**Pair of muscle-controlled prosthetic hands with below-elbow sockets**

**Who needs it**
- Adults without either hand. Prosthetics clinics sell, fit and service the pair, and must be able to change a damaged finger on their own bench.
- No sound hand is there to help: the wearer sets each hand with the other prosthesis.

**What it must do**
- Take commands from wireless muscle sensors in the socket.
- Make power, pinch and key grips, chosen without touching the hand. The index finger works a touch screen while the others are closed.
- Close from open in 0.8 s.
- Hold a 2 kg object, and a 26 kg bag hung in the closed fingers with the wrist straight or bent.
- Keep its grip when power is lost.
- Wrist: turns all the way round and stays put against 1 N m; bends 45° either way and holds.
- A finger knocked shut gives way unharmed.
- Last 12 hours and 250 grips on a charge.

**Limits**
- At most 95 mm across the knuckles, and 220 mm from the socket's front to the middle fingertip.
- At most 1,380 g for the pair with sockets.
- IP67; outdoor use from −5 to 45 °C; survives a 1 m drop.

**What it fits**
- Reference limb: 68 mm across the elbow, 55 mm across the upper arm just above it.
- Whatever touches the skin comes out for washing without tools.
- The hand's wrist end offers a 1/2-20 UNF thread, the standard for terminal devices.

**Volume and making**
- 250 pairs a year. A premium product: function and weight come before cost.
- The maker is a small prosthetics workshop. It can't pay for large hard tooling, and a few technicians assemble by hand.

---

## What 26 kg does to a hand

The bag pulls with 255 N, or 64 N a finger. It hangs about 25 mm from the knuckle, so each knuckle holds 1.6 N m. With the wrist bent 45°, the pull acts (79 + 25) × sin 45° ≈ 74 mm from the hinge: 19 N m. I design for 20.

I add 50 N on a straight fingertip from any side, and 25 N sideways on the thumb. Since the grip must survive a flat battery, every powered joint has to lock by itself.

## Choices that shape the hand

| Question | Chosen | Rejected, and why |
|---|---|---|
| Finger power | one motor per finger | One shared motor: the index could not press a screen while the others stay shut |
| Motor place | in the palm | In the finger: motor and shaft are 39.5 mm long, the little finger's joints 32 mm apart |
| Motor direction | folded back over its screw | In line: it would reach the wrist hinge, where the battery lies |
| Finger drive | self-locking screw and crank | Tendon: needs a brake to hold and a spring to open |
| Wrist bend | pin in a hole | Friction disc: at 15 mm radius and friction 0.15 it needs 8.9 kN |
| Battery | in the hand | In the socket: its wires would cross a wrist that turns without end |

The battery fills the wrist barrel, so the hinge has two stub pivots instead of an axle.

## A finger that pulls, locks and folds

Fingers stand 20.5 to 21 mm apart. Each drive has a 16 mm wide collar that plugs into the front of the back shell. Two equal gears carry the motor's turns to a No. 4-40 screw, whose bronze nut is also the pushrod. The rod pulls an 8 mm crank on the finger.

- **Speed:** 11.3 mm of travel at 0.635 mm a turn is 17.8 turns; at 1,850 rpm that takes 0.58 s.
- **Force:** at the 0.04 N m current limit the greased screw pulls about 120 N (0.04 N m / 0.32 mm, less losses), or 0.9 N m at mid stroke.
- **Holding:** the thread rises 4.7° against a friction angle near 10°, so it locks. In the closed finger the crank's lever shrinks to 5 mm and the bag puts 320 N on the rod. The thrust bearing bears 640 N.

A steel follower crosses the proximal segment and bends the middle joint along with the knuckle, which saves a second motor. The link to the crank has a slot, so a finger knocked shut folds about 30° against a spring on the follower before the screw feels it.

## A thumb with two drives

The thumb is long enough for its own motor and screw. A sixth motor swings it through 90° between grips, by a single-start worm and a 30-tooth wheel. The 4.9° lead locks as long as the friction in the mesh stays above 0.08, which grease comes near. The drive gives 0.04 × 30 × 0.3 ≈ 0.36 N m, enough to swing the thumb but not to grip with.

A side load of 25 N is 1.8 N m at the wheel. A tolerance ring slips at 2 N m and spares the teeth. One milled aluminium case carries both worm and shaft bores, so the mesh needs no setting.

## A wrist set by the other prosthesis

A 4 mm hardened pin enters one of five holes, 22.5° apart, in a 3 mm steel plate. At 14.5 mm radius, 20 N m is 1,380 N, which gives 144 MPa over the 2.4 mm that engage. Pivot and lock sit in one steel block, so this couple doesn't pass through the yoke between them. With no load on the wrist, freeing the pin takes 3 to 6 N.

The same 20 N m brings the yoke's root fillets to an estimated 65 MPa. Nylon bears 48, and a break would drop the bag, so the yoke is printed in AlSi10Mg, which yields near 200 MPa; a mill can't reach the pockets inside its cheeks. At 26.5 cm³ each, the two yokes weigh about 87 g more than nylon ones with their brass inserts.

For turning, three ball plungers click into 36 cones. The stud that carries the cones is tapped 1/2-20 UNF. A sliding latch holds it in the socket.

## Keeping water out

The back shell is a tub holding board, battery and finger motors. Nine screws close the palm cover on a 2 mm foam gasket, squeezed to 1.25 mm. Each drive collar has an O-ring squeezed by 23%. Finger joints run wet, in plastic bushes.

No wire crosses the wrist. Finger leads stay inside the tub. The thumb's six wires follow its turning axis and pass a grommet and potting at each dry room.

## Hanging on the elbow

The socket's wings stand 56 mm apart in the liner, against 68 mm over the elbow, so they catch it by 6 mm a side. A lacing dial draws the slit shut. The silicone liner buttons onto eight studs and peels off for washing.

## Materials and processes

| Pieces | Material | Process, and what it asks |
|---|---|---|
| Shells, finger segments, housings, socket | PA12 | Powder printing, with no tool for left or right. Bearing and seal seats are milled or reamed; sealed walls are lacquered; the bulkhead behind the battery has two 8 mm holes to let powder out |
| Finger and thumb pads | NBR | Compression moulding in small moulds; the index compound conducts |
| Liner | silicone | Moulded round a core, then peeled off |
| Lead screw, its gear and nut | stainless 303 | Turned; the gear is hobbed |
| Pushrod, worm wheel, most metal bushes | phosphor bronze | Turned, the wheel's teeth hobbed; runs against steel |
| Links, followers, index plate, latch | stainless spring steel 301 | Laser-cut flat; pin eyes reamed |
| Thumb shaft, clutch hub, lock pin | stainless 420 | Turned; the pin is hardened and ground |
| Coupling stud | titanium Ti-6Al-4V | Turned; the cones are spot-drilled |
| Yoke | AlSi10Mg | Laser-printed from powder; the stud's seat is milled, and its four M3 holes are drilled and tapped; then anodised, since it touches steel and titanium in the wet |
| Motor plate, worm case, wrist ring | aluminium 6061-T6 | Milled or turned; the motor plate's bores share a set-up, which holds the gears' distance |

Bought: gearmotors with encoders, battery, plungers, lacing dial, muscle sensors, plain bushes, thrust bearings, seals and screws.

## Power for a day

The electronics take 50 mA, or 0.6 of the battery's 0.8 Ah in 12 hours. Opening, closing and tightening all six motors takes about 2.5 A s, so the rest gives some 290 grips from a new, warm battery. The digits tighten in turn, which keeps the battery under 3 A.

## Assembly and service

Each finger is built and tried as a module, then plugged into the shell and screwed fast. Thumb and worm drive go on the palm cover. Motors and battery are connected with the cover held off, then the palm is shut and the yoke fitted. To change a finger, a clinic removes the yoke, the palm cover and the knuckle cover, unplugs the motor and takes out that module's screws.

## Check against the brief

| Target | Verdict |
|---|---|
| Close in 0.8 s | To be tested; 0.58 s at the motor's free speed |
| Separate index, touch screen | Separate drive: met. Screen contact: to be tested |
| Hold 2 kg | To be tested; 4 × 0.9 N m at 50 mm gives 72 N |
| Hang 26 kg | To be tested, wrist straight and bent; bent, 65 MPa in a yoke that yields near 200 |
| Grip without power | To be tested when greased and shaken: screws 4.7° against about 10°, worm near its limit |
| Wrist turn, 1 N m | To be tested; estimated 1.5 N m greased |
| Wrist bend ±45° | Met in travel; its strength is the 26 kg case |
| Finger knocked shut | To be tested; it gives about 30° of its 90°, then the locked screw takes the blow, which has to be worked out against the thrust nut's 600 N |
| 12 h, 250 grips | Not shown, and to be tested: they take 0.77 of the 0.8 Ah, so a cold or aged battery falls short. It must be larger, or the electronics draw less |
| 95 mm wide, 220 mm long | Met: 85 mm and under 200 mm |
| 1,380 g | Missed: about 1,520 g estimated |
| IP67; −5 to 45 °C | To be tested; charging only above 0 °C |
| 1 m drop | Missed when it lands sideways on one finger |
| Limb, washing, thread | Met in size: 56 mm between wings for an upper arm of 55 mm, 68 mm over the elbow; liner and sensors come out by hand; 1/2-20 UNF, internal, so a standard wrist needs a threaded stud between, which isn't in the model yet. Pulling the socket on: to be tested |
| Set by the other prosthesis | To be tested |
| Muscle commands; power, pinch and key grips | To be tested, with the metal yoke between sensors and radio; six separate drives give the motions |
| Finger changed by a clinic | Met: each module is plugged in and screwed, not glued |
| No large hard tooling | Not costed; the liner's mould is the largest tool |
| 250 pairs a year, by hand | Not shown: about one pair each working day; the assembly hours have to be timed on a first pair |

Weak spots, all still open:
- A part-closed finger has no stop. About 40 N on its pad loads the thrust bearing to its rating. It needs a stronger bearing or an overload clutch; neither is drawn.
- A fingertip presses with only about 8 N. The coupling's release takes 11 to 20 N, so the wearer pushes it with the arm behind a locked finger. A wearer has to try this; if it fails, the latch needs a softer spring.
- The steel that strengthens the wrist lock adds to the excess mass, and so do the metal yokes. The coupling studs, 6.5 cm³ each, are titanium, which saves about 43 g against steel at the risk of quicker wear in their cones and a stiffer turn; both have to be tested. The pair is still 140 g too heavy, and I have to ask the buyer whether they may stay.
- In a sideways landing, 0.76 kg from 1 m brings 7.5 J, which at a finger's 50 N takes 150 mm of give. No finger has that room, so the buyer must say whether such a fall may cost one, for the clinic to change. A drop test must show that the shell round the battery stays whole.

The model below still has the 140 g too much and no give for the sideways fall. It can't be released until the buyer has answered on both, and the thrust bearing and the battery are settled.

design.py (build123d, millimetres) builds the pieces and their assembly, and ends with product, the parts list, where each made piece names the folder of its shop programs. Its other words: bodies: what moves as one, the first standing still; joins: how the copies of a body hold; joints: a tree, each at 0 in the pose drawn; stops: copies that meet at the end of a range; loops: pins that close a linkage; couples: gears, screws, belts and cables; followers: pushed along until they touch; springs: their two ends; cables: drawn only; order: each copy with the way it comes from, and how far; show: about six seconds of the product at work; stands: false if it is held, hung or bolted down; mounted: what a wall, door or bench holds; carries: the load of its use; yearly: how many are made in a year; spec: the ratings, loads, sizes and flows of such a product; drives: what moves each axis; tools: tool points with their payload; harnesses: wires and cables with their ends, holds and runs, cut to length. Part 1 of 4:

FILE: design.py
"""A left and a right wireless myoelectric hand, each on its below-elbow socket."""

import collections
import functools
import math

from build123d import *


ADD, CUT, KEEP = Mode.ADD, Mode.SUBTRACT, Mode.INTERSECT
BOTH = (1, -1)
FAR = 60  # reaches past any piece of the hand
PILOT, SMALL_PILOT, INSERT_M2, INSERT_M3 = 1.6, 1.4, 3, 4  # holes for thread-forming screws of 2 and 1.7 mm, and for heat-set inserts
SMALL_SINK = 1.9, 3.4  # clearance and countersink of the 1.7 mm screws

# Hand: x toward the fingers, z out of the back, y toward the right hand's thumb, origin on the wrist hinge.
HANDS = {"right": (1, (-105, 0, 76.8), (75.5, -49.5, -27)), "left": (-1, (111.5, 3.5, 265), (44, -13, -108.5))}  # side, place, turn
# x, half width, height of the shoulder, half width and height of the crease, ridge, foot of the side, half width and height of the sole
PALM = [(-22, 25, 4, 21, 16, 18.5, -17, 19, -21), (0, 26.5, 4, 22, 17.5, 20.5, -17, 20, -21.5), (22, 34.7, 6, 27, 19.3, 23.2, -19, 27, -24.8),
        (45, 39.7, 8.5, 33.5, 19.5, 23.7, -18, 32, -25.4), (70, 41.5, 8, 37.5, 15.3, 18.3, -16, 32, -25.4), (84, 42.3, 6, 39, 12.3, 15, -16, 32, -25.4)]
WALL = 1.7
PARTING, SOLE = -14, -24.5
BARREL_R, BARREL_HALF, BAY_HALF = 20, 23.5, 17.4
BUTTRESS = [(11, -18.3), (15.5, -18.3), (16.4, -21.5), (18.8, -24.4), (21.3, -24.4), (20.4, -30.7, 1), (40, -37.4), (11, -37.4)]  # takes the lock's moment from the barrel into the palm's side; the board passes it
MOTOR_PLAY, MOTOR_TAIL_PLAY = 0.4, 0.8  # of the worm's motor under the buttress
BULKHEAD, POWDER_HOLE_D, POWDER_HOLE_Y = (-12.2, -10.2), 8, 9  # behind the battery it closes the barrel to a tube, which shares that moment with the thumb's side
NOTCH_HALF, NOTCH_END, NOTCH_R, NOTCH_WALL = 12.5, 10, 17.5, 1.2
SEAM = [(60.3, 44), (63, 16), (63, 0), (60, -20), (54.4, -44)]
SEAM_GAP = 0.3
REAR_SEAM_X, REAR_SCREW = 10.6, (14.5, 14, 19.6)  # under these two screws and BACK_SCREWS
BARREL_SLOT, BARREL_SLOT_AT = (5, 4, 0.7), (-6.5, 17.5, 17.5)
VALLEYS = [((63, 19.8, 18.6), (84, 20.9, 11)), ((63, 0.5, 20.3), (84, -0.2, 12)), ((60, -19, 19.3), (80, -21, 12))]  # between the knuckles
BUTTON_X, BUTTON_D, BUTTON_SEAT, BUTTON_H = 45, 13.6, 21, 3
BUTTON_BEAD = 14.9  # its foot is squeezed into a groove of the shell
WINDOW_X, WINDOW_D, WINDOW_SEAT, WINDOW_H, PIPE_D, PIPE_L = 32, 7, 21.8, 1.7, 4, 4.5
CONTACTS = [(7, 2.5), (7, -2.5)]
CONTACT_D, CONTACT_H = 2.4, 3
MAGNETS, MAGNET_D, MAGNET_H, MAGNET_Z = [(7, 8.5), (7, -8.5)], 5, 1.5, 15.2  # one north up and one south up: the lead holds one way round only
OPENING = [(-9.8, BAY_HALF, 1), (12.5, BAY_HALF), (12.5, 27.2, 1), (26.5, 27.2), (33, 34.3), (48.5, 36, 2), (51, 10), (49, -12), (45, -22), (44.5, -35.5, 2), (33, -34.3),
           (24, -31), (20, -25), (11.9, -24, 1), (11.9, -BAY_HALF), (-9.8, -BAY_HALF, 1)]
GASKET = [(-12, 20.4, 2), (10.3, 20.4), (10.3, 28.4, 1), (15, 29.5), (26.5, 29.5), (32, 36.7), (45, 38.6), (52.3, 38.9, 2), (54.2, 30), (54.7, 3), (54.5, -10), (50.5, -17), (47.8, -28), (47.5, -38.7, 2),
          (33, -36.8), (22, -33.1), (20, -28.6), (9.9, -27, 1), (9.9, -20.4), (-12, -20.4, 2)]
GASKET_T, GASKET_SEAT = 2, 1.25  # foam; the cover's rim seats on the shell and its inserts
SPIGOT_H, SPIGOT_GRIP, INSERT_M2_DEPTH = 2, 1.8, 3.6  # spigots carry the front inserts 1.5 or more from the collars' seats
FRONT_SCREW, FLUSH_SCREW = (59.5, 19.5), (56.6, 36.6)  # the second is countersunk, since the thumb passes over it in the key grip
SPIGOTS = {(24.3, 32): (4.8, 0.3), FLUSH_SCREW: (6, 0.3), FRONT_SCREW: (6, 0.6), (58.5, -0.1): (6, 0.6), (54.3, -18.8): (6, 0.6), (50.4, -37): (4.8, 0.6)}  # diameter, play: the two beside the thumb place the cover
COVER_SCREWS = {(3, 20.3): 0, (3, -20.3): 0, (18, -28.2): 0, **dict.fromkeys(SPIGOTS, SPIGOT_H), FLUSH_SCREW: SPIGOT_H + 0.9}
COVER_SEAT = -16.8
PALM_PAD = [(28, 8, 3), (54, 8, 3), (50, -27, 6), (28, -24, 6)]
PALM_PAD_T = 1
BATTERY, BATTERY_AT, BATTERY_PAD, BATTERY_SEAT = (18, 34, 26), (-0.7, 0, -1.5), (12, 22), 1.45
BOARD = [(4.5, 16.5, 1), (15.5, 16.5, 1), (16.8, 21.3), (19, 24, 1), (44, 24, 2), (44, 9, 1), (48.5, 7, 1)]  # one half
BOARD_Z, BOARD_T = 14, 1
BOARD_SCREWS = [(26.5, 0), (40.5, 19.3), (40.5, -19.3)]
FINGER_SOCKETS, FINGER_SOCKET_X = (16.2, 5.4, -5.4, -16.2), 19.6
REAR_SOCKET_X, THUMB_SOCKET_Y = 12.3, 10.9
LEAD_TAPE, FINGER_LEADS = (-35, 16), {"right": (38, 36, 31, 26), "left": (29, 30, 32, 33)}  # x of the tape on the motor and the length to it; free lengths from there, by finger
THUMB_LEADS, WORM_MOTOR_LEAD, BATTERY_LEAD = (6.4, 58, 46, 68), 75, 14  # the thumb's: to its own grommet, the palm's, the tape and the board

# Finger: x along its drive, origin on the knuckle. Straight, it bears 50 N at the tip from the side, on the pad or on the nail.
FINGERS = {"index": (79, 31, 4, "medium"), "middle": (81, 10.5, 1, "long"), "ring": (79, -10.5, -4, "medium"), "little": (75, -31, -8, "short")}  # x, y, fan
KNUCKLE_Z = 2
BACK_SCREW_X, BACK_SCREWS = -21.8, {"index": (16.1, 6), "middle": (17.7, 8), "ring": (18.1, 8), "little": (16.9, 7)}  # behind the seam: height of the head, length
LENGTHS = {"long": (41, 25), "medium": (38, 23), "short": (32, 17)}  # knuckle to middle joint, middle joint to the fixed bend
STRAIGHT, KNUCKLE_RANGE, KNUCKLE_POSE = 15, 90, {"right": 22, "left": 15}  # the straight finger dips below x; an empty fist meets the palm at 74 to 82
TIP_BEND = 18
TIP = [(9, 5.9, -6.1, 5.2, 3.4, 4), (15, 5.5, -5.4, 4.4, 3.2, 4), (19.5, 4.6, -3.7, 3.6, 2.7, 3.2), (22, 3.2, -1.2, 2.8, 1.7, 1.5)]  # x, half width, low, high, half flat, belly
PAD_FROM, PAD_Z, PAD_BOSS_D, PAD_BOSS_TOP, PAD_INSERT, TIP_SCREW_X, TIP_SCREW_Z = 3, -1.8, 4.6, 2.2, 2.6, 10, 3.5
KNUCKLE_R, KNUCKLE_HALF, ROOT_HALF = 9.5, 6.2, 9
TONGUE_R, TONGUE_HALF, FORK_HALF = 7, 5.1, 7.7
SIDE_GAP, SWING_GAP = 0.45, 0.3
ROOT_PLATE_T, ROOT_HEADS = 0.5, [(0, 0, 4.6), (13.4, -2.05, 1.3)]
BRIGHT_PLATE, BRIGHT_PLATE_X, BRIGHT_PLATE_Z = (5, 10, 0.5), 7, 8.6
JOINT_PIN, LINK_PIN = 3, 2  # hardened and greased, in links of full-hard strip
HOOK_LOAD, HOOK_ARM = 255, 25  # a bag of 26 kg hangs in the four closed fingers, so far from the knuckles: up to 315 N in each link
RUN, TIGHT = 0.03, 0.05  # the play of a running pin, and the grip on a pressed one; nylon closes in by 0.02 behind the reamer
FINGER_BUSH, KNUCKLE_BUSH = (3, 4.5, 3, 7.5, 0.75), (3, 4.5, 5, 7.5, 0.75)  # bore, seat, length, flange, its thickness
WRIST_BUSH = (6, 8, 4, 12, 1)
BUSH_SUNK = 0.5
CRANK, CRANK_ANGLE, LINK, LINK_SLOT, LINK_T, LINK_EYE = 8, -45, 12, 3.8, 1.5, 2.3  # the slot ends before the link's nose reaches the follower
LINK_SLIT = LINK_T / 2 + 0.2  # half the width of the slits for link and follower
GROUND_PIN, DISTAL_PIN = (5.8, 20), (5.2, -50)  # radius and angle of the four-bar's pins
SHANK_W, SHANK_RISE, SHOULDER_W = 2.4, 0.8, 1.6  # the follower's shank is set up from the line of its eyes, clear of the link
SPRING_PILOT = (1.5, 3.5)  # as wide as an eye, it centres the spring on the shoulder: straight length, and with its lead-in
KNUCKLE_STOP, HEEL, HUB_R = -1.4, (-4.5, 3.8), 5  # the straight finger stands on the crank's top, at this height, and on the distal segment's heel
SPRING_WIRE, SPRING_D, SPRING_SEAT_X = 0.6, 6.5, 11.6  # a compression spring on the follower holds the straight finger against 2.5 times its weight
RETURN_SPRINGS = {"long": (28.5, 10, 29.5), "medium": (26, 9, 25.5), "short": (22.8, 7, 19.3)}  # fixed eye to the follower's shoulder, coils, free length; 3 to 9 N
TOUCH_PIN = (1.5, 20)  # joins the index finger's conductive pad to its steel linkage

# Screw drive, in the finger's frame
MODULE, GEAR_TEETH, GEAR_W, BACKLASH = 0.5, 20, 3, 0.04
ROD_Z = -7
MOTOR_Z = ROD_Z + MODULE * GEAR_TEETH
MOTOR_W, MOTOR_H, MOTOR_L, MOTOR_HOLES = 12, 10, 29.5, 9  # N20 gearmotor face
SHAFT_D, SHAFT_FLAT, SHAFT_L = 3, 1, 10
SHAFT_BORE = SHAFT_D + RUN, SHAFT_FLAT + 0.02  # pinions and worm slip on and are bonded; the flat drives
LEAD_TAB = (-19.5, 4.2, 9.5)  # where a finger motor's leads leave it
DRIVE_REAR, PLATE_T, PLATE_HALF, PLATE_WAIST, PLATE_LOW = -42.5, 4.4, 7.2, 7.8, -13
PLATE_SCREWS = [(s * y, z) for y, z in ((5.2, -11.1), (5.75, -4)) for s in BOTH]  # on both sides of the rod, whose push they take
JOURNAL_D, SCREW_BUSH_D, SCREW_BUSH_CUP, SCREW_BUSH_PILOT, SCREW_BUSH_FLOOR = 4, 9, 7.4, 1, 1  # the bronze bush guides the screw, and its rim centres the plate on the housing
THRUST_NUT, THRUST_NUT_RELIEF, END_PLAY = (6, 3), (3, 1), 0.15  # across flats, length; tight on the journal's shoulder, it takes 600 N of push to the floor of that bush
THRUST_BEARING = (4, 4.2, 9, 4)  # F4-9M: the bores of its two washers, outside, height; it takes the rod's pull, and bears 640 N
BEARING_SEAT_D, BEARING_LIP_D, BEARING_LIP, MOTOR_BOSS_HOLE = SCREW_BUSH_D + RUN, 6.2, (2, 2.8), 4.1
GUARD_R, GUARD_WALL, GUARD_PEGS, GUARD_PEG = 5.8, 0.85, [(5.8, -0.9), (-5.8, -0.9)], (1.5, 2.5)
COLLAR, COLLAR_HALF, COLLAR_LOW, COLLAR_R = (-28.5, -18.5), 8, -13.5, 4
FINGER_COLLAR_TOP, THUMB_COLLAR_TOP = 13.5, 11
COLLAR_SEAL_X, COLLAR_CORD, COLLAR_GROOVE_W, COLLAR_GLAND, COLLAR_PLAY = -26.2, 1.5, 2, 1.15, 0.1
CORD, GROOVE_W, GLAND = 1, 1.3, 0.8
ROD_BUSH_D, ROD_BUSH = 7, (-27, -22)  # it guides the rod, and closes the bored gland of the rod's O-ring
MODULE_SCREW = (BACK_SCREW_X, 5.3, PARTING - KNUCKLE_Z + 0.05)
SIDE_SCREW, THUMB_SCREW = (-15.3, -8.5, 10.45), (-22, -9.8, 9.6)  # x, z, half width at the heads
ROD_D, ROD_PIN_AT, ROD_NOSE, ROD_FLANGE_D, ROD_FLANGE_T, ROD_SLOT, ROD_SLOT_DEPTH = 5, 22.5, 2.5, 8.6, 1.5, 1.7, 5.1
SCREW_D, LEAD, SCREW_L, NUT_DEPTH, NUT_DRILL, NUT_DRILLED = 2.845, 0.635, 28, 16.6, 2.25, 18  # No. 4-40 UNC, in PTFE grease
SCREW_HEAD_D, SCREW_HEAD_FLAT = 6.5, 2.6  # the head bears on the thrust bearing; its gear goes on over the plate's screws, and the flat drives
SCREW_DRIVE = {"rated": 0.3, "peak": 0.9, "speed": 150}  # N m and degrees a second at mid stroke; at a friction of 0.15, the 0.04 N m of the current limit pulls the rod with 118 N
WORM_DRIVE = {"rated": 0.11, "peak": 0.35, "speed": 300}

# Thumb: 25 N sideways at the pad is 1.8 N m on the worm wheel, whose tolerance ring slips at 2 N m
THUMB_Y, THUMB_Z, THUMB_X, THUMB_DROP = 21, SOLE, 39, 18
THUMB_POSE, THUMB_OPEN, THUMB_RANGE, THUMB_TURN = 66, 72, 60, (-15, 75)
THUMB = [(-18.5, 9.8, -15.3, 12.8, 5.5), (-30, 10, -15.3, 12.6, 5.7), (-42, 9.8, -15.1, 11.8, 5.6), (-53, 9.2, -14.7, 10, 5.6), (-63, 8.5, -14.6, 4.5, 5.8),
         (-71, 7, -14.4, -1.8, 5), (-76, 3.8, -13, -7.5, 2.4)]  # x, half width, pad side, nail side, corner
THUMB_PAD_FROM, THUMB_PAD_T, THUMB_TIP, THUMB_PAD_Z, THUMB_PAD_KEY = -25, 1.5, -57, -10.5, -64  # rubber all along the thumb, and solid from THUMB_TIP on
CARRIER, CARRIER_R, CARRIER_HALF, CABLE_BORE = (27.2, 43.7), 8, 9.5, 3.6
WORM_X, WORM_TILT = 18.4, 6.5  # the gearbox leans so that its motor passes under the little finger's gears
WORM_MODULE, WORM_PITCH_D, WORM_HALF, WORM_JOURNAL, WHEEL_TEETH, WHEEL_W = 0.6, 7, 3.75, 4.5, 30, 4.5
WORM_LEAD, WORM_BACKLASH, WORM_CENTRES = math.pi * WORM_MODULE, 0.06, 12.53
WORM_ANGLE = math.degrees(math.atan(WORM_MODULE / WORM_PITCH_D))
CASE_HALF, CASE_Y, CASE_LOW, CASE_BORE, CASE_SLOT, CASE_SCREW = 5.5, (-8.5, 6), -5.7, 9, (2.35, 9.25), (3.95, 5.2)  # the gearbox, from the middle of its wheel
CLUTCH, CLUTCH_GRIP = (11, 12, 4), 0.06
WORM_MOTOR_Y, BRACKET_GRIP, BRACKET_SEAT, BRACKET_SCREWS = -12.3, 1.3, -18, [(27.8, 4.5), (27.8, -4.5)]
THENAR, THENAR_R = (10.2, 26.9), 12
SHAFT_STEPS = [(13.7, 3), (16.15, 4.6), (20.7, ROD_D), (27.05, 9.8), (31.5, 0)]  # x and diameter of the thumb shaft
WHEEL_FLAT, TANG, TANG_PIN_X, SHAFT_SEAL_X = 1.5, 5, 29.5, 22.8
THUMB_BUSH = (8, 10, 4, 15, 1)
CAP, CAP_HALF, CAP_DEPTH, CAP_SCREW = (45.1, 57.7), 9.2, 7.5, (49.9, 6.6, 4)
CHAMBER_END, POTTING = 56.5, ((54.6, 14, -21.4), (48.6, 5.5, -20))  # the tunnel in which the thumb's leads are sealed
PLUG_X, PLUG_L, GROMMET_L, BUNDLE_HOLE = DRIVE_REAR + MOTOR_L + 0.4, 5, 2, 2.4  # at each dry room: potting that bonds to the leads' polyurethane, and on its wet side a grommet that squeezes them

# Wrist, in the hand's frame
ARM_Y, YOKE_REAR, YOKE_HALF, YOKE_LIP, YOKE_BLEND, CHEEK_R = -2, -23.5, 24, -11.2, 1, 14
YOKE = [(YOKE_REAR, -27.5, 24, 24.9, 24.7), (-17, -31, 28, 24.4, 16), (-6, -32.5, 31.5, 23.5, 14), (15, -32, 31.5, 22, 14)]  # x, y from, y to, half height, corner
CHEEK_ROOT_R = 6  # the cheeks run into the lips, which brace them
HOLLOW_BLEND, ROOT_RELIEF_X = 0.8, 7.4  # the yoke's inside corners, and how far the palm cover stands back from the cheeks' roots
WRIST_RANGE, WRIST_STEP = 45, 22.5
PIVOT_HEAD, PIVOT_SEAT, PIVOT_THREAD, PIVOT_TIP, PIVOT_KEY = (11.8, 1.4), 30.4, 8, 20, 4
WRIST_BUSH_Y, PIVOT_NUT = 22.8, (13, 4)
LOCK_R, LOCK_D, LOCK_SHANK, LOCK_TRAVEL = 14.5, 4, 6, 3  # the 20 N m of 26 kg on the bent wrist is 1380 N on the pin and on the pivot beside it
INDEX_T, INDEX_R, INDEX_Y = 3, 19.8, 20.8  # thickness, radius and inner face of the plate that takes both
LOCK_BLOCK_T, LOCK_BUSH_D, LOCK_BUSH, LOCK_SPRING = 5, 8, (YOKE_HALF, 36), (29, 35.2)
LOCK_BUTTON_D, LOCK_BUTTON, LOCK_BOSS = 12, (32.8, LOCK_BUSH[1], 38.2), 32.4  # skirt, floor and top of the button; the end of the boss under it
RING_D, RING_L, RING_GAP = 50, 7, 0.2
STUD_D, STUD_L, STUD_GROOVE_D, FLANGE_D, FLANGE_T = 20, 19.7, 16, 44.8, 2.8  # quick-release spigot
STUD_THREAD, STUD_PILOT = (12.7, 1.27), (13, 2.2)  # tapped 1/2-20 UNF, the thread of prosthetic terminal devices and their wrists
STUD_BUSH, HUB_D, HUB_L = (22, 10), 26, 6.3  # the ring's hub reaches into the socket
STUD_SCREWS = [(a * 14.3, b * 6) for a in BOTH for b in BOTH]
RING_SCREWS = [(a * x, y) for a in BOTH for x, y in ((7, 17.3), (10.5, -15.4))]
DETENT_R, DETENTS, DETENT_D, DETENT_CONE, PLUNGER_ANGLES = 20.1, 36, 2.6, 118, (45, 135, 265)  # cones, which lock at a friction of 0.57; the wrist turns at 1.5 N m in their waterproof grease, 2.5 dry, both reckoned for steel; titanium rubs harder
PLUNGER_D, PLUNGER_PITCH, BALL_R, BALL_PROUD, BALL_TRAVEL, PLUNGER_GAP = 5, 0.8, 1.5, 0.85, 0.9, 0.1
LATCH_T, LATCH_R, LATCH_TRAVEL, LATCH_TAIL, LATCH_TAIL_W, LATCH_NOSE, LATCH_SPRING_SEAT, LATCH_PLAY = 2, 13.3, 2.4, 23.5, 7, 13.2, 23.2, 0.1
RELEASE, RELEASE_HALF, RELEASE_L = (19.5, 24.8), 7, 10  # the latch's button lies under the socket's skin: its radii, half width and length

# Socket: x as on the hand, z toward the lacing
SOCKET_ROLL = 75
SOCKET_FRONT = YOKE_REAR - RING_GAP - RING_L
SOCKET = [(SOCKET_FRONT, 24.8), (-108, 36.5, 300), (-151, 39.2, 30), (-178, 27.5)]  # x, radius, rounding; the elbow's condyles lie in its widest part, 68 across in the liner
UPPER_ARM_HALF, UPPER_ARM_X, UPPER_ARM_LEAN, WING_BLEND = 32.7, -169, 18, 4  # the wings stand beside the upper arm, 56 apart in the liner, and catch the condyles from above and behind
SOCKET_WALL, LINER_WALL, SOCKET_END_WALL = 2.2, 2.5, 13
LINER_PLAY, LINER_LIP, LINER_EDGE_R = 0.1, 3, 1  # the liner's round lip stands proud of the socket's edge
LINER_VENT_D, LINER_VENT_Z = 2.5, 18  # on its sides, behind the socket's vents
TRIM = [(-108, 50), (-131, 30, 12), (-152, 34.5, 30), (-181, 40, 9), (-169, -5, 14), (-152, -15, 20), (-132, -50)]  # the mouth, from the side
RIM_W, RIM_H = 4, 0.8  # the raised edge round it
VENT, VENT_X, VENT_PITCH, VENT_ROWS, VENTS_ROUND = (7.4, 3.8), -36, 6.5, 19, 28
BLIND_ROWS, BLIND_DEPTH = 2, 1  # over the end wall, the vents are pockets
WING_VENTS, WING_VENT_D = [(-137, 25), (-145, 25), (-153, 25), (-161, 26)], 3  # x, z
SLIT_END, LACE_GUIDES, LACE_ANGLE = -68, (-78, -94, -110), 17
DIAL_X, DIAL_D, DIAL_SEAT = -49, 26, 29
SENSOR, SENSOR_X, SENSOR_ANGLE, SENSOR_DEPTH = (31, 21, 10), -127, 75, 5.4
SENSOR_RING_Z, SENSOR_CORD, SENSOR_GLAND = 4.5, 2.5, (-1.1, 1, 3.2)  # floor in the sensor, floor in the socket, width
SENSOR_WINDOW = (0.6, 0.15)  # a sensor clicks in from the inside; the limb presses its O-ring against the outer shoulder
LINER_SCREWS = [(-50, 95), (-66, 125), (-116, 39), (-104, 58)]  # x, angle from the lacing
LINER_STUD_SPIGOT, LINER_STUD_NECK, LINER_STUD_HEAD, LINER_STUD_SEAT = (3, 0.5), (4, 1.2), (5.6, 0.7), 2  # diameter and length of each, depth under the skin; the liner buttons on, and peels off for washing

GRASP = lambda side, knuckle, thumb: {**{f"{finger} knuckle": knuckle - KNUCKLE_POSE[side] for finger in FINGERS}, "thumb flexion": thumb}
SHOW = lambda side: [(GRASP(side, 2, -6), 0.6), (GRASP(side, 28, 12), 0.7), ({"wrist rotation": 30, "wrist lock": LOCK_TRAVEL}, 0.7), ({"wrist flexion": -WRIST_STEP}, 0.6),
                     ({"wrist rotation": 0, "wrist flexion": 0}, 0.8), ({**GRASP(side, 2, -6), "wrist lock": 0}, 0.5), ({"thumb rotation": 55}, 0.4), (GRASP(side, 48, 0), 0.5),
                     ({"thumb flexion": 36}, 0.5), (GRASP(side, KNUCKLE_POSE[side], 0), 0.7), ({"thumb rotation": 0}, 0.4)]


def polar(radius, angle):
    return radius * math.cos(math.radians(angle)), radius * math.sin(math.radians(angle))


def mirrored(half):
    """A whole outline from its half above the first axis."""
    return [*half, *((u, -v, *rest) for u, v, *rest in reversed(half))]


def outline(*corners, blend=False):
    """A polygon; a third number rounds that corner, with an arc or with a blend."""
    ends = []
    for before, here, after in zip(corners[-1:] + corners[:-1], corners, corners[1:] + corners[:1]):
        at, radius = Vector(*here[:2]), here[2] if len(here) > 2 else 0
        back, on = (Vector(*before[:2]) - at).normalized(), (Vector(*after[:2]) - at).normalized()
        half = math.radians(back.get_angle(on)) / 2
        reach = radius / math.tan(half)
        middle = at if blend else at + (back + on).normalized() * radius * (1 / math.sin(half) - 1)
        ends.append((at + back * reach, middle, at + on * reach) if radius else (at,))
    with BuildSketch() as sketch:
        with BuildLine():
            for here, after in zip(ends, ends[1:] + ends[:1]):
                if len(here) == 3:
                    (Bezier if blend else ThreePointArc)(*here)
                Line(here[-1], after[0])
        make_face()
    return sketch.sketch


def belt(*discs):
    """The outline of a belt round discs (u, v, radius), listed anticlockwise."""
    normals = [math.degrees(math.atan2(b[1] - a[1], b[0] - a[0]) - math.acos((a[2] - b[2]) / math.dist(a[:2], b[:2]))) for a, b in zip(discs, discs[1:] + discs[:1])]
    rim = lambda disc, angle: Vector(*disc[:2]) + Vector(*polar(disc[2], angle))
    with BuildSketch() as sketch:
        with BuildLine():
            for k, disc in enumerate(discs):
                arrive, leave = normals[k - 1], normals[k]
                ThreePointArc(rim(disc, arrive), rim(disc, arrive + (leave - arrive) % 360 / 2), rim(disc, leave))
                Line(rim(disc, leave), rim(discs[(k + 1) % len(discs)], leave))
        make_face()
    return sketch.sketch


def oblong(half, low, high, radius):
    return outline((-half, low, radius), (half, low, radius), (half, high, radius), (-half, high, radius))


def section(x, sketch):
    return Plane.YZ.offset(x) * sketch


def along_x(sketch, start, end, mode=ADD, at=Location()):
    """Extrudes a sketch in y and z."""
    extrude(at * (Plane.YZ.offset(start) * sketch), end - start, dir=at.x_axis.direction, mode=mode)


def along_y(sketch, start, end, mode=ADD, at=Location()):
    """Extrudes a sketch in x and z."""
    extrude(at * (Plane.XZ.offset(-start) * sketch), end - start, dir=at.y_axis.direction, mode=mode)


def along_z(sketch, start, end, mode=ADD, at=Location()):
    """Extrudes a sketch in x and y."""
    extrude(at * (Plane.XY.offset(start) * sketch), end - start, dir=at.z_axis.direction, mode=mode)


def block(xs, ys, zs, mode=ADD, at=Location()):
    with Locations(at * Pos(sum(xs) / 2, sum(ys) / 2, sum(zs) / 2)):
        Box(abs(xs[1] - xs[0]), abs(ys[1] - ys[0]), abs(zs[1] - zs[0]), mode=mode)


def boss(d, start, end, mode=ADD, at=Location()):
    run = Vector(end) - Vector(start)
    with Locations(at * Plane(Vector(start) + run / 2, z_dir=run).location):
        Cylinder(d / 2, run.length, mode=mode)


def bore(d, start, end, at=Location()):
    boss(d, start, end, CUT, at)


def holes(d, places, low, high, at=Location()):
    """A pattern of holes along z."""
    with Locations(*(at * Pos(x, y, (low + high) / 2) for x, y in places)):
        Cylinder(d / 2, high - low, mode=CUT)


def turned(profile, mode=ADD, at=Location()):
    """Revolves a profile of (diameter, z) about z."""
    revolve(at * (Plane.XZ * outline(*((d / 2, *rest) for d, *rest in profile))), at.z_axis, mode=mode)


def solid_of(profile):
    """Closes a turned profile on its axis."""
    return [(0, profile[0][1]), *profile, (0, profile[-1][1])]


def spot(at, z=(0, 0, 1), x=None):
    """A place whose z (and x) point those ways."""
    return Plane(at, x_dir=x, z_dir=z).location


def countersink(d, head, depth, at):
    turned([(0, 4), (head, 4), (head, 0), (d, (d - head) / 2), (d, -depth), (0, -depth)], CUT, at)


@functools.cache
def gear_outline(module, teeth, backlash, helix=0):
    """Involute teeth of 20 degrees, one of them on +x."""
    pitch_r = module * teeth / 2 / math.cos(math.radians(helix))
    base_r, tip_r, root_r = pitch_r * math.cos(math.radians(20)), pitch_r + module, pitch_r - 1.25 * module
    involute = lambda r: math.tan(math.acos(base_r / r)) - math.acos(base_r / r)
    half = lambda r: math.degrees(math.pi / 2 / teeth - backlash / 2 / pitch_r + involute(pitch_r) - involute(r))
    step, foot = 360 / teeth, half(base_r) + 0.8
    with BuildSketch() as sketch:
        with BuildLine():
            for tooth in (k * step for k in range(teeth)):
                for s in BOTH:
                    Line(polar(root_r, tooth + s * foot), polar(base_r, tooth + s * half(base_r)))
                    ThreePointArc(*(polar(r, tooth + s * half(r)) for r in (base_r, pitch_r, tip_r)))
                ThreePointArc(*(polar(tip_r, tooth + s * half(tip_r)) for s in (-1, 0, 1)))
                ThreePointArc(*(polar(root_r, tooth + a) for a in (foot, step / 2, step - foot)))
        make_face()
    return sketch.sketch


def d_section(d, flat):
    with BuildSketch() as sketch:
        Circle(d / 2)
        with Locations((0, flat + d / 2)):
            Rectangle(d, d, mode=CUT)
    return sketch.sketch


# The linkages, in the finger's frame (x, z)
def rod_pin_x(crank_angle):
    x, z = polar(CRANK, crank_angle)
    return x - math.sqrt(LINK ** 2 - (z - ROD_Z) ** 2)


def follower_length(size):
    middle, arm = polar(LENGTHS[size][0], -STRAIGHT), polar(DISTAL_PIN[0], DISTAL_PIN[1] - STRAIGHT)
    return round(math.dist(polar(*GROUND_PIN), (middle[0] + arm[0], middle[1] + arm[1])), 1)


def distal_dip(size, knuckle):
    """How far the distal segment points below x with the knuckle bent so far."""
    middle, ground = polar(LENGTHS[size][0], -STRAIGHT - knuckle), polar(*GROUND_PIN)
    span, arm = math.dist(middle, ground), DISTAL_PIN[0]
    back = math.atan2(ground[1] - middle[1], ground[0] - middle[0])
    spread = math.acos((span ** 2 + arm ** 2 - follower_length(size) ** 2) / (2 * span * arm))
    return (DISTAL_PIN[1] - math.degrees(back + spread)) % 360


CRANK_PIN = polar(CRANK, CRANK_ANGLE + STRAIGHT)  # on the proximal segment
MEAN_POSE = sum(KNUCKLE_POSE.values()) / 2
THUMB_MID = THUMB_OPEN - THUMB_RANGE / 2
THUMB_CRANK_PIN = polar(CRANK, 90 - THUMB_MID)  # on the carrier, from the thumb's pivot


def gearbox_frame(side=1):
    """On the middle of the worm wheel; turned round, the same gearbox serves the left hand."""
    return Pos(WORM_X, side * THUMB_Y, THUMB_Z) * Rot(side * WORM_TILT, 0, 90 - 90 * side)


def knuckle_frame(finger, side=1):
    x, y, fan, _ = FINGERS[finger]
    return Pos(x, side * y, KNUCKLE_Z) * Rot(0, 0, side * fan)


# ---- Palm ----
@functools.cache
def palm_skin(wall=0):
    with BuildPart() as skin:
        loft([section(x, outline((0, ridge - wall, 90), (wall / 2 - crease, high - wall, 1.5), (1.05 * wall - half, shoulder, 12), (1.05 * wall - half, foot + wall / 2, 4),
                                 (wall / 2 - sole, low + wall, 6), (sole - wall / 2, low + wall, 6), (half - 1.05 * wall, foot + wall / 2, 4), (half - 1.05 * wall, shoulder, 12),
                                 (crease - wall / 2, high - wall, 1.5), blend=True))
              for x, half, shoulder, crease, high, ridge, foot, sole, low in PALM])
        along_y(belt((0, 0, BARREL_R - wall), (70, 0, 39 - wall)), -FAR, FAR, KEEP)
        block((0, 90), (-FAR, FAR), (-FAR, SOLE + wall), CUT)
    return skin.part


def cheek_sweep(grow=0):
    """The room in which a cheek of the yoke swings."""
    return outline(*mirrored([(-30, 30), (1 + grow, 30), (12.6 + grow, 7.4), (CHEEK_R + 0.4 + grow, 3.9, 14)]))


@functools.cache
def palm_body():
    with BuildPart() as body:
        add(palm_skin())
        along_z(outline((-30, 44), *SEAM, (-30, -44)), -FAR, FAR, KEEP)
        for s in BOTH:
            along_y(cheek_sweep(), s * BARREL_HALF, s * FAR, CUT)
    return body.part


def wrist_notch(grow=0):
    r = NOTCH_R - grow
    return outline((NOTCH_END + grow, 30), (NOTCH_END + grow, r, 0.5), (-0.3 * r, r, r), (-22, 6.6 - 1.4 * grow), (-22, 30))


@functools.cache
def palm_room():
    with BuildPart() as room:
        add(palm_skin(WALL))
        along_z(outline((-30, BAY_HALF), (12.5, BAY_HALF), (12.5, 44), (49.5, 44), (52, 10), (50, -12), (46.5, -22), (44.5, -44), (12.5, -44), (12.5, -BAY_HALF), (-30, -BAY_HALF)), PARTING + 2, FAR, KEEP)
        for s in BOTH:
            along_y(cheek_sweep(WALL), s * (BARREL_HALF - WALL), s * FAR, CUT)
        along_y(wrist_notch(NOTCH_WALL), -NOTCH_HALF - NOTCH_WALL, NOTCH_HALF + NOTCH_WALL, CUT)
    return room.part


def collar_outline(top, grow=0):
    return oblong(COLLAR_HALF + grow, COLLAR_LOW - grow, top + grow, COLLAR_R + grow)


def collar_seat(top, depth, at=Location()):
    """The bore for a drive's collar, with a lead-in for its O-ring."""
    loft([at * section(x, collar_outline(top, grow)) for x, grow in ((depth, COLLAR_PLAY), (COLLAR[1] - 0.9, COLLAR_PLAY), (COLLAR[1] + 0.1, 0.6), (COLLAR[1] + 4, 0.6))], ruled=True, mode=CUT)


def index_outline(grow=0):
    with BuildSketch() as sketch:
        add(outline(*mirrored([(10.5 + grow, 7 + grow, 2), (-2.5 + grow, 8.5 + grow, 2), (-3.5 + grow, 15.5 + grow, 1.5), (-30, 15.5 + grow)])))
        Circle(INDEX_R + 2 * grow, mode=KEEP)
    return sketch.sketch


@functools.cache
def make_right_back_shell():
    board_top, rear_screws = BOARD_Z + BOARD_T, [(REAR_SCREW[0], s * REAR_SCREW[1]) for s in BOTH]
    guard_end = DRIVE_REAR - SHAFT_L - 1.6
    with BuildPart() as buttress:
        along_z(outline(*BUTTRESS), PARTING, 30)
        block((-MOTOR_W / 2 - MOTOR_PLAY, FAR), (WORM_MOTOR_Y - MOTOR_L - MOTOR_TAIL_PLAY, 0), (0, WORM_CENTRES + MOTOR_H / 2 + MOTOR_PLAY), CUT, gearbox_frame())
    with BuildPart() as room:
        add(palm_room())
        holes(4.6, BOARD_SCREWS, board_top, 30)
        holes(4.4, rear_screws, board_top, 30)  # posts behind the board's sockets
        holes(MAGNET_D + 2, MAGNETS, MAGNET_Z, 30)
        for (x, y), spigot in COVER_SCREWS.items():
            if NOTCH_END < x < THUMB_X:
                holes(5.4, [(x, y)], PARTING, PARTING + 5 - spigot)
        block((-5, 1), (-FAR, FAR), (BATTERY_AT[2] + BATTERY[2] / 2, 30), CUT)  # the battery is taped to this rib
        bore(BUTTON_D + 3, (BUTTON_X, 0, BUTTON_SEAT - 1.2), (BUTTON_X, 0, 30))
        bore(WINDOW_D + 2.4, (WINDOW_X, 0, WINDOW_SEAT - 1.4), (WINDOW_X, 0, 30))
        along_z(outline(*OPENING), PARTING - 1, PARTING + 2)
        add(buttress.part, mode=CUT)
        block(BULKHEAD, (-FAR, FAR), (-FAR, FAR), CUT)
        for s in BOTH:
            boss(POWDER_HOLE_D, *((x, s * POWDER_HOLE_Y, 0) for x in BULKHEAD))
    with BuildPart() as seam:
        block((REAR_SEAM_X, REAR_SEAM_X + 0.5), (-FAR, FAR), (12, 30))
        add(palm_skin(0.4), mode=CUT)
    with BuildPart() as shell:
        add(palm_body())
        block((-30, 90), (-FAR, FAR), (-FAR, PARTING), CUT)
        along_y(wrist_notch(), -NOTCH_HALF, NOTCH_HALF, CUT)
        turned([(0, 0), (BUTTON_D + 5.4, 0), (BUTTON_D + 1.8, BUTTON_H - 0.2), (0, BUTTON_H - 0.2)], at=Pos(BUTTON_X, 0, BUTTON_SEAT))  # bezel
        add(room.part, mode=CUT)
        add(seam.part, mode=CUT)
        loft([knuckle_frame("index") * section(x, guard_outline(grow)) for x, grow in ((guard_end, -0.4), (guard_end + 0.7, 0.3), (DRIVE_REAR - PLATE_T, 0.3))], ruled=True, mode=CUT)
        along_x(plate_outline((PLATE_WAIST + 0.2, -0.8), (6.4, 7.5), grow=0.2), DRIVE_REAR - PLATE_T - 1.8, COLLAR[0] - 4, CUT, knuckle_frame("index"))
        bore(2 * CASE_HALF + 0.8, (0, 0, WORM_CENTRES), (0, CASE_Y[1] + 0.4, WORM_CENTRES), gearbox_frame())
        holes(MAGNET_D + 0.2, MAGNETS, MAGNET_Z, MAGNET_Z + MAGNET_H)
        for x, seat, d, neck in ((BUTTON_X, BUTTON_SEAT, BUTTON_D - 0.2, 8), (WINDOW_X, WINDOW_SEAT, WINDOW_D + 0.3, PIPE_D + 0.4)):
            turned(solid_of([(neck, board_top), (neck, seat), (d, seat), (d, 30)]), CUT, Pos(x, 0, 0))
        holes(BUTTON_BEAD - 0.7, [(BUTTON_X, 0)], BUTTON_SEAT, BUTTON_SEAT + 1.3)
        holes(CONTACT_D + 0.4, CONTACTS, board_top, 30)
        holes(PILOT, BOARD_SCREWS, board_top, board_top + 4.6)
        for (x, y), spigot in COVER_SCREWS.items():
            if spigot:
                boss(SPIGOTS[x, y][0], (x, y, PARTING), (x, y, PARTING - spigot))
            holes(INSERT_M2, [(x, y)], -FAR, PARTING - spigot + INSERT_M2_DEPTH)
        for finger in FINGERS:
            frame = knuckle_frame(finger)
            collar_seat(FINGER_COLLAR_TOP, COLLAR[0] - 2.5, frame)
            block((COLLAR[1], -10), (-10, 9.3) if finger == "index" else (-9.3, 10), (-8.3, 8.3), CUT, frame)
            countersink(2.2, 3.9, 4, frame * spot((MODULE_SCREW[0], -MODULE_SCREW[1], MODULE_SCREW[2] - 0.05), (0, 0, -1)))
            countersink(*SMALL_SINK, 6, frame * Pos(BACK_SCREW_X, 0, BACK_SCREWS[finger][0] + 0.05))
        for s in BOTH:
            countersink(SMALL_PILOT, SMALL_SINK[1], 3.7, spot((REAR_SCREW[0], s * REAR_SCREW[1], REAR_SCREW[2] + 0.05)))
            along_z(oblong(BARREL_SLOT[0] / 2, -BARREL_SLOT[1] / 2, BARREL_SLOT[1] / 2, 0.8), -BARREL_SLOT[2], 5, CUT, spot((BARREL_SLOT_AT[0], s * BARREL_SLOT_AT[1], BARREL_SLOT_AT[2]), (-0.1, s * 0.13, 1), (1, 0, 0.1)))
        bore(WRIST_BUSH[1], (0, PIVOT_TIP - 0.6, 0), (0, FAR, 0))
        bore(WRIST_BUSH[3] + 0.3, (0, WRIST_BUSH_Y, 0), (0, FAR, 0))
        bore(WRIST_BUSH[3] + 0.6, (0, WRIST_BUSH[4] + 0.3 - INDEX_Y, 0), (0, -FAR, 0))  # on the lock's side the index plate holds the bush, flange inward
        along_y(index_outline(0.25), -INDEX_Y, -FAR, CUT)  # the plate is set off the other pivot's bore while its glue cures
    return shell.part


def cover_seat(spigot):
    return PARTING - spigot - SPIGOT_GRIP if spigot else COVER_SEAT


def palm_chamfer():
    """Clears the closed fingers."""
    along_y(outline((56.6, SOLE - 1), (63.4, PARTING + 1), (90, PARTING + 1), (90, SOLE - 1)), -FAR, FAR, CUT, Rot(0, 0, -4))


@functools.cache
def make_right_palm_cover():
    on_axis, gearbox = lambda x: (x, THUMB_Y, THUMB_Z), gearbox_frame()
    bay_side, bay_top = -CARRIER_HALF - 0.9, CARRIER_R + 0.4  # the open bay in which the carrier turns
    floor = PARTING - GASKET_SEAT
    with BuildPart() as room:
        add(palm_skin(WALL))
        along_z(outline(*OPENING), -FAR, PARTING + 1, KEEP)
        block((THENAR[1] - 2.4, FAR), (THUMB_Y + bay_side - 1.5, FAR), (-FAR, floor), CUT)
        block((THENAR[0], FAR), (THUMB_Y + CASE_Y[0], FAR), (-FAR, floor), CUT)
        along_z(outline((44, 10.5), (54, 3.4), (54, 10.5)), -FAR, floor, CUT)
        holes(4.6, BRACKET_SCREWS, -FAR, BRACKET_SEAT)
        for s in BOTH:
            block((-12, 7), (s * 7, s * 11), (-FAR, BATTERY_AT[2] - BATTERY[2] / 2 - BATTERY_SEAT), CUT)  # ribs under the battery's pad
    with BuildPart() as cover:
        add(palm_body())
        turned([(0, THENAR[0]), (2 * THENAR_R - 3, THENAR[0], 2), (2 * THENAR_R, THENAR[0] + 4, 6), (2 * THENAR_R, THENAR[1] - 4, 6), (2 * THENAR_R - 4, THENAR[1] + 1), (0, THENAR[1] + 1)],
               at=spot(on_axis(0), (1, 0, 0), (0, 0, 1)))
        loft([Plane.XY.offset(z) * Pos(WORM_X, THUMB_Y) * oblong(half, -reach, 0, r) for z, half, reach, r in ((SOLE + 2, 10.5, 21, 6), (SOLE - 9.5, 3.2, 7, 2))])  # blends it into the palm
        block((-30, 90), (-FAR, FAR), (PARTING, FAR), CUT)
        palm_chamfer()
        for s in BOTH:
            block((0, ROOT_RELIEF_X), (s * BARREL_HALF, s * FAR), (-FAR, PARTING), CUT)
        along_z(outline(*GASKET), floor, 0, CUT)
        along_y(index_outline(0.25), GASKET[-1][1], -FAR, CUT)
        add(room.part, mode=CUT)
        along_z(outline((25, 9.2), (25, 26.9), (26.7, 26.9), (33.2, 34), (48.2, 35.6, 2), (50.6, 9.2)), floor, PARTING + 2)  # a deck over the bay stiffens the thumb's corner
        along_x(outline((bay_side, -30), (bay_side, bay_top, 7), (4, bay_top, 20), (24, 4), (24, -30)), THENAR[1], CAP[0], CUT, Pos(on_axis(0)))
        along_x(outline((CAP_HALF, -30), (CAP_HALF, 7.9), (24, 3.9), (24, -30)), CAP[0], CAP[0] + 2.4, CUT, Pos(on_axis(0)))
        along_x(outline((7, -1), (12, 5.5), (24, 6.5), (24, -1)), CAP[1] - 3, 90, CUT, Pos(on_axis(0)))  # clears the thumb in the key grip
        bore(WHEEL_BLANK_D + 0.8, (-CASE_SLOT[0] - 0.3, 0, 0), (CASE_SLOT[0] + 0.3, 0, 0), gearbox)
        along_x(belt((0, 0, WHEEL_BLANK_D / 2 + 0.3), (-9, 15, WHEEL_BLANK_D / 2 + 0.3)), -CASE_SLOT[0] - 0.3, CASE_SLOT[0] + 0.3, CUT, Pos(on_axis(WORM_X)))  # the wheel's way in
        block((-CASE_HALF - 0.2, CASE_HALF + 0.2), (CASE_Y[0] - 0.2, CASE_Y[1] + 0.2), (CASE_LOW - 0.2, 30), CUT, gearbox)
        block((-7.3, 7.3), (WORM_MOTOR_Y - 2, CASE_Y[0] + 0.2), (3, 30), CUT, gearbox)
        block((-MOTOR_W / 2 - 0.3, MOTOR_W / 2 + 0.3), (WORM_MOTOR_Y - MOTOR_L - 0.4, WORM_MOTOR_Y), (WORM_CENTRES - MOTOR_H / 2 - 0.15, 30), CUT, gearbox)
        bore(CASE_BORE + 0.2, on_axis(WORM_X), on_axis(THENAR[1]))
        bore(THUMB_BUSH[1] + 0.1, on_axis(CAP[0]), on_axis(CAP[0] + 3.2))  # the bush is bedded in epoxy, in line with the shaft
        along_z(outline((CAP[0] + 3.2, 3), (CHAMBER_END, 3, 4), (CHAMBER_END, -7.5, 1), (52.2, -7.5), (52.2, -3, 2), (CAP[0] + 3.2, -3)), -FAR, 5.5, CUT, Pos(on_axis(0)))
        bore(CABLE_BORE, *POTTING)
        holes(PILOT, [(CAP_SCREW[0], THUMB_Y + s * CAP_SCREW[1]) for s in BOTH], SOLE, SOLE + 7)
        holes(PILOT, BRACKET_SCREWS, BRACKET_SEAT - 4.8, BRACKET_SEAT)
        holes(2.5, COVER_SCREWS, -FAR, 0)
        for place, spigot in COVER_SCREWS.items():
            if place == FLUSH_SCREW:
                countersink(2.1, 4.6, 2, spot((*place, cover_seat(spigot) - 0.05), (0, 0, -1)))
            else:
                holes(4.3, [place], -FAR, cover_seat(spigot))
            if spigot:
                holes(sum(SPIGOTS[place]), [place], PARTING - spigot, 0)
        block((0, FAR), [s * sum(SPIGOTS[FRONT_SCREW]) / 2 for s in BOTH], (PARTING - SPIGOT_H, 0), CUT, Pos(*FRONT_SCREW))
    return cover.part


@functools.cache
def make_right_knuckle_cover():
    edge = []
    for finger in FINGERS:
        for x, y, r in ((2, 10.3, 1.2), (-0.8, 6, 3), (-0.8, -6, 3)):
            edge.append((*tuple((knuckle_frame(finger) * Pos(x, y)).position)[:2], r))
    edge = [(edge[0][0] - 1, 44), (edge[0][0] - 0.5, 39.5, 1.2), *edge[1:], (edge[-1][0] + 1.6, -39.5, 1.2), (edge[-1][0] + 1, -44)]
    with BuildPart() as cover:
        add(palm_skin())
        along_z(outline(*((x + SEAM_GAP, y) for x, y in SEAM), *reversed(edge)), -FAR, FAR, KEEP)
        along_y(outline((40, PARTING), (68, PARTING, 12), (84, -2), (84, 30), (40, 30)), -FAR, FAR, KEEP, Rot(0, 0, -4))
        block((40, 72), (FINGERS["little"][1], FINGERS["index"][1]), (-FAR, KNUCKLE_Z + 8.4), CUT)
        block((40, 90), (FINGERS["little"][1], FINGERS["index"][1]), (-FAR, KNUCKLE_Z + 4), CUT)
        for finger in FINGERS:
            frame = knuckle_frame(finger)
            along_x(outline((-9.4, -30), (9.4, -30), (9.4, 6.6), (6.3, 9.9), (-6.3, 9.9), (-9.4, 6.6)), -12.8, 10, CUT, frame)
            loft([frame * section(x, oblong(COLLAR_HALF, -30, top, r)) for x, top, r in ((-22, 14.7, 4.6), (-10, 10, 2))], mode=CUT)
            block((-22, COLLAR[1] + 1.5), (-9.3, 9.3), (-30, 8.3), CUT, frame)
        for start, end in VALLEYS:
            bore(9, Vector(start) + (0, 0, 4.7), Vector(end) + (1.6, 0, 4.2))
        for finger, s in (("index", 1), ("little", -1)):
            countersink(*SMALL_SINK, 5, knuckle_frame(finger) * spot((SIDE_SCREW[0], s * (SIDE_SCREW[2] + 0.05), SIDE_SCREW[1]), (0, s, 0)))
    return cover.part


def left_of(right):
    with BuildPart() as left:
        mirror(right, Plane.XZ)
    return left.part


def make_left_back_shell():
    return left_of(make_right_back_shell())


def make_left_palm_cover():
    return left_of(make_right_palm_cover())


def make_left_knuckle_cover():
    return left_of(make_right_knuckle_cover())


def make_palm_gasket():
    with BuildPart() as gasket:
        with BuildSketch():
            add(outline(*GASKET))
            offset(amount=-0.15)
        extrude(amount=GASKET_T, dir=(0, 0, 1))
        along_z(outline(*OPENING), 0, GASKET_T, CUT)
        holes(2.3, [(x, y) for x, y in COVER_SCREWS if x < THUMB_X], 0, GASKET_T)
    return gasket.part


def make_battery_pad():
    with BuildPart() as pad:
        with BuildSketch():
            RectangleRounded(*BATTERY_PAD, 2)
        extrude(amount=GASKET_T)
    return pad.part

def make_palm_pad():
    with BuildPart() as pad:
        along_z(outline(*PALM_PAD), 0, PALM_PAD_T)
    return pad.part


def make_button():
    with BuildPart() as button:
        turned([(0, BUTTON_H + 0.3), (BUTTON_D - 5, BUTTON_H + 0.3, 12), (BUTTON_D, BUTTON_H, 0.5), (BUTTON_D, 1.2), (BUTTON_BEAD, 1, 0.4), (BUTTON_BEAD, 0), (BUTTON_D - 2.8, 0), (BUTTON_D - 3, BUTTON_H - 1, 0.5),
                (3.4, BUTTON_H - 1, 0.5), (3, -3.1), (0, -3.1)])
    return button.part


WINDOW_PROFILE = [(PIPE_D - 0.4, -PIPE_L), (PIPE_D, 0.2 - PIPE_L), (PIPE_D, 0), (WINDOW_D, 0), (WINDOW_D, WINDOW_H)]
CONTACT_PROFILE = [(CONTACT_D - 0.6, CONTACT_H), (CONTACT_D, CONTACT_H - 0.3), (CONTACT_D, 0)]


def make_window():
    with BuildPart() as window:
        turned(solid_of(WINDOW_PROFILE))
    return window.part


def make_charge_contact():
    with BuildPart() as contact:
        turned(solid_of(CONTACT_PROFILE))
    return contact.part


def make_main_board():
    with BuildPart() as board:
        along_z(outline(*mirrored(BOARD)), 0, BOARD_T)
        holes(2.2, BOARD_SCREWS, 0, BOARD_T)
    return board.part


# ---- Screw drive ----
def bush_seats(half, pin):
    """Seats for two flanged bushes on the y axis, and the hole of a link pin beside them."""
    bore(FINGER_BUSH[1] + RUN - TIGHT, (0, -FAR, 0), (0, FAR, 0))
    for s in BOTH:
        if pin:
            along_y(belt((0, 0, FINGER_BUSH[3] / 2 + 0.15), (*pin, 1.2)), s * (half - BUSH_SUNK), s * (half + 0.1), CUT)
        else:
            bore(FINGER_BUSH[3] + 0.3, (0, s * (half - BUSH_SUNK), 0), (0, s * FAR, 0))
    if pin:
        bore(LINK_PIN - TIGHT, (pin[0], -FAR, pin[1]), (pin[0], FAR, pin[1]))


def rod_guide():
    """The slot that keeps a pushrod from turning, open toward the motor."""
    return oblong(ROD_D / 2 + 0.2, ROD_Z - ROD_FLANGE_D / 2 - 0.4, 0, 1.55)


ROD_BORES = [(ROD_D + 0.3, -10.5), (ROD_D + 2 * GLAND, ROD_BUSH[1] + GROOVE_W), (ROD_BUSH_D, ROD_BUSH[1]), (ROD_BUSH_D + 0.4, ROD_BUSH[0]), (SCREW_BUSH_D, DRIVE_REAR + SCREW_BUSH_PILOT + 0.2)]  # diameter, to x


def plate_outline(*upper, grow=0):
    """The section of the motor plate and of the housing behind its collar; upper: its corners above the waist, on the +y side."""
    half = [(PLATE_HALF + grow, PLATE_LOW - grow, 2.1 + grow), (PLATE_WAIST + grow, -6, 6), *upper]
    return outline(*half, *((-y, *rest) for y, *rest in reversed(half)))


def drive_housing(top, sector=110):
    nose, motor_half, motor_low, motor_high = -10.5, MOTOR_W / 2 + 0.15, MOTOR_Z - MOTOR_H / 2 - 0.15, MOTOR_Z + MOTOR_H / 2 + 0.15
    with BuildPart() as knuckle:
        revolve(Plane.YZ * outline((-KNUCKLE_HALF, 0), (KNUCKLE_HALF, 0), (KNUCKLE_HALF, KNUCKLE_R, 1.6), (-KNUCKLE_HALF, KNUCKLE_R, 1.6)), Axis.Y, sector)
        along_x(outline((-KNUCKLE_HALF, -2.4), (KNUCKLE_HALF, -2.4), (KNUCKLE_HALF, KNUCKLE_R, 1.6), (-KNUCKLE_HALF, KNUCKLE_R, 1.6)), nose, 0)
        boss(2 * HUB_R, (0, -KNUCKLE_HALF, 0), (0, KNUCKLE_HALF, 0))
    with BuildPart() as housing:
        along_x(collar_outline(top), COLLAR[0], COLLAR_SEAL_X - COLLAR_GROOVE_W / 2)
        chamfer(housing.edges().group_by(Axis.X)[0], 0.3)
        along_x(collar_outline(top, COLLAR_PLAY - COLLAR_GLAND), COLLAR_SEAL_X - COLLAR_GROOVE_W / 2, COLLAR_SEAL_X + COLLAR_GROOVE_W / 2)
        along_x(collar_outline(top), COLLAR_SEAL_X + COLLAR_GROOVE_W / 2, COLLAR[1])
        along_x(plate_outline((PLATE_WAIST, motor_low)), DRIVE_REAR, COLLAR[0] + 0.5)
        loft([section(x, outline((-7.6, -3.3), (7.6, -3.3), (7.6, high, r), (-7.6, high, r))) for x, high, r in ((COLLAR[1], top - 0.5, 3.6), (nose, 9.7, 2))])
        block((COLLAR[1], COLLAR[1] + 1.2), (-9, 9), (-8, 8 if top == FINGER_COLLAR_TOP else 6))  # shoulder
        along_y(outline((COLLAR[1], -3), (-12.6, -3), (-13.2, -11.5, 1.5), (COLLAR[1], -11.5)), -COLLAR_HALF, COLLAR_HALF)  # guards beside the rod
        add(knuckle.part)
        block((COLLAR[1] - 1, nose), (-3.5, 3.5), (-FAR, -3.3), CUT)
        along_x(outline((-motor_half, motor_low), (motor_half, motor_low), (motor_half, motor_high, 1.5), (-motor_half, motor_high, 1.5)), DRIVE_REAR, DRIVE_REAR + MOTOR_L + 0.4, CUT)
        for d, end in ROD_BORES:
            bore(d, (DRIVE_REAR, 0, ROD_Z), (end, 0, ROD_Z))
        along_x(rod_guide(), DRIVE_REAR, ROD_BUSH[0], CUT)
        for y, z in PLATE_SCREWS:
            bore(PILOT, (DRIVE_REAR, y, z), (DRIVE_REAR + 6.4, y, z))
    return housing.part


def make_drive_housing():
    ground = polar(*GROUND_PIN)
    with BuildPart() as housing:
        add(drive_housing(FINGER_COLLAR_TOP, 130))
        along_y(outline((0, KNUCKLE_STOP), (0, -12), (12, -12), (12, KNUCKLE_STOP)), -FAR, FAR, CUT, Rot(0, STRAIGHT, 0))  # the crank stops on this face
        boss(2 * HUB_R, (0, -KNUCKLE_HALF, 0), (0, KNUCKLE_HALF, 0))
        bush_seats(KNUCKLE_HALF, ground)
        along_y(belt((*ground, LINK_EYE + 0.4), (-0.5, -7, 0.6), (12, -1, 3.2)), -LINK_SLIT, LINK_SLIT, CUT)  # the follower swings here
        block((-HUB_R, HUB_R), (-LINK_SLIT, LINK_SLIT), (-FAR, -3.3), CUT)  # and the link passes here
        along_x(outline((2.5, 6), (6, 6), (6, 11.1, 1), (2.5, 11.1, 0.3)), COLLAR[0], LEAD_TAB[0] + 1.9, CUT)  # way of the leads
        holes(PILOT, [(MODULE_SCREW[0], s * MODULE_SCREW[1]) for s in BOTH], -FAR, COLLAR_LOW + 6.2)
        holes(SMALL_PILOT, [(BACK_SCREW_X, 0)], FINGER_COLLAR_TOP - 4.4, FAR)
        bore(SMALL_PILOT, (SIDE_SCREW[0], -FAR, SIDE_SCREW[1]), (SIDE_SCREW[0], FAR, SIDE_SCREW[1]))
    return housing.part


def make_thumb_housing():
    mouth = PLUG_X + PLUG_L + GROMMET_L
    with BuildPart() as housing:
        add(drive_housing(THUMB_COLLAR_TOP))
        bush_seats(KNUCKLE_HALF, None)
        along_y(outline((mouth, 0), (-4, -1), (-4, -8), (12, -8), (12, 12), (-2, 12), (-2, 8.2), (mouth, 7.5, 1.5)), -3, 3, CUT)  # room for the leads
        bore(CABLE_BORE, (PLUG_X, 0, MOTOR_Z), (mouth, 0, MOTOR_Z))
        for s in BOTH:
            bore(SMALL_PILOT, (THUMB_SCREW[0], s * 4.1, THUMB_SCREW[1]), (THUMB_SCREW[0], s * FAR, THUMB_SCREW[1]))
    return housing.part


PLATE_TOP = (PLATE_WAIST, -1, 6), (6.2, 7.5, 2.1)
PLATE_HOLES = {1.8: [(s * MOTOR_HOLES / 2, MOTOR_Z) for s in BOTH], 2.2: PLATE_SCREWS, MOTOR_BOSS_HOLE: [(0, MOTOR_Z)], BEARING_LIP_D: [(0, ROD_Z)],
               GUARD_PEG[0] + 0.2: GUARD_PEGS}


def make_motor_plate():
    with BuildPart() as plate:
        along_z(plate_outline(*PLATE_TOP), 0, PLATE_T)
        for d, places in PLATE_HOLES.items():
            with Locations(*places):
                Hole(d / 2)
        holes(BEARING_SEAT_D, [(0, ROD_Z)], 0, BEARING_LIP[0])
        holes(THRUST_BEARING[2] + 0.2, [(0, ROD_Z)], BEARING_LIP[1], PLATE_T)
    return plate.part


def guard_outline(grow=0):
    return belt((0, ROD_Z + 0.15, GUARD_R + GUARD_WALL + grow), (0, MOTOR_Z, GUARD_R + GUARD_WALL + grow))


def make_gear_guard():
    """Keeps the leads out of the spur pair and the grease in; it passes through the collar's seat with its module."""
    top = SHAFT_L + 0.4
    with BuildPart() as guard:
        along_z(guard_outline(), PLATE_T, top + GUARD_WALL)
        chamfer(guard.edges().group_by(Axis.Z)[-1], 0.5)
        along_z(belt((0, ROD_Z, GUARD_R), (0, MOTOR_Z, GUARD_R)), PLATE_T, top, CUT)
        for x, y in GUARD_PEGS:
            boss(2.3, (x, y, PLATE_T), (x, y, top))
            boss(GUARD_PEG[0], (x, y, PLATE_T - GUARD_PEG[1]), (x, y, PLATE_T))
        along_z(guard_outline(), 0, FAR, KEEP)  # the pegs' ribs end flush, clear of the shell
        for d in (1.8, 2.2):
            holes(4.4, PLATE_HOLES[d], PLATE_T, PLATE_T + 2)  # screw heads
    return guard.part


SCREW_SHOULDER = SHAFT_L - BEARING_LIP[1] - THRUST_BEARING[3]
SCREW_JOURNAL_END = SHAFT_L - SCREW_BUSH_FLOOR + END_PLAY
SCREW_THREAD_FROM = SCREW_JOURNAL_END + THRUST_NUT_RELIEF[1] - 0.1
GEAR_BLANK_D = MODULE * (GEAR_TEETH + 2)
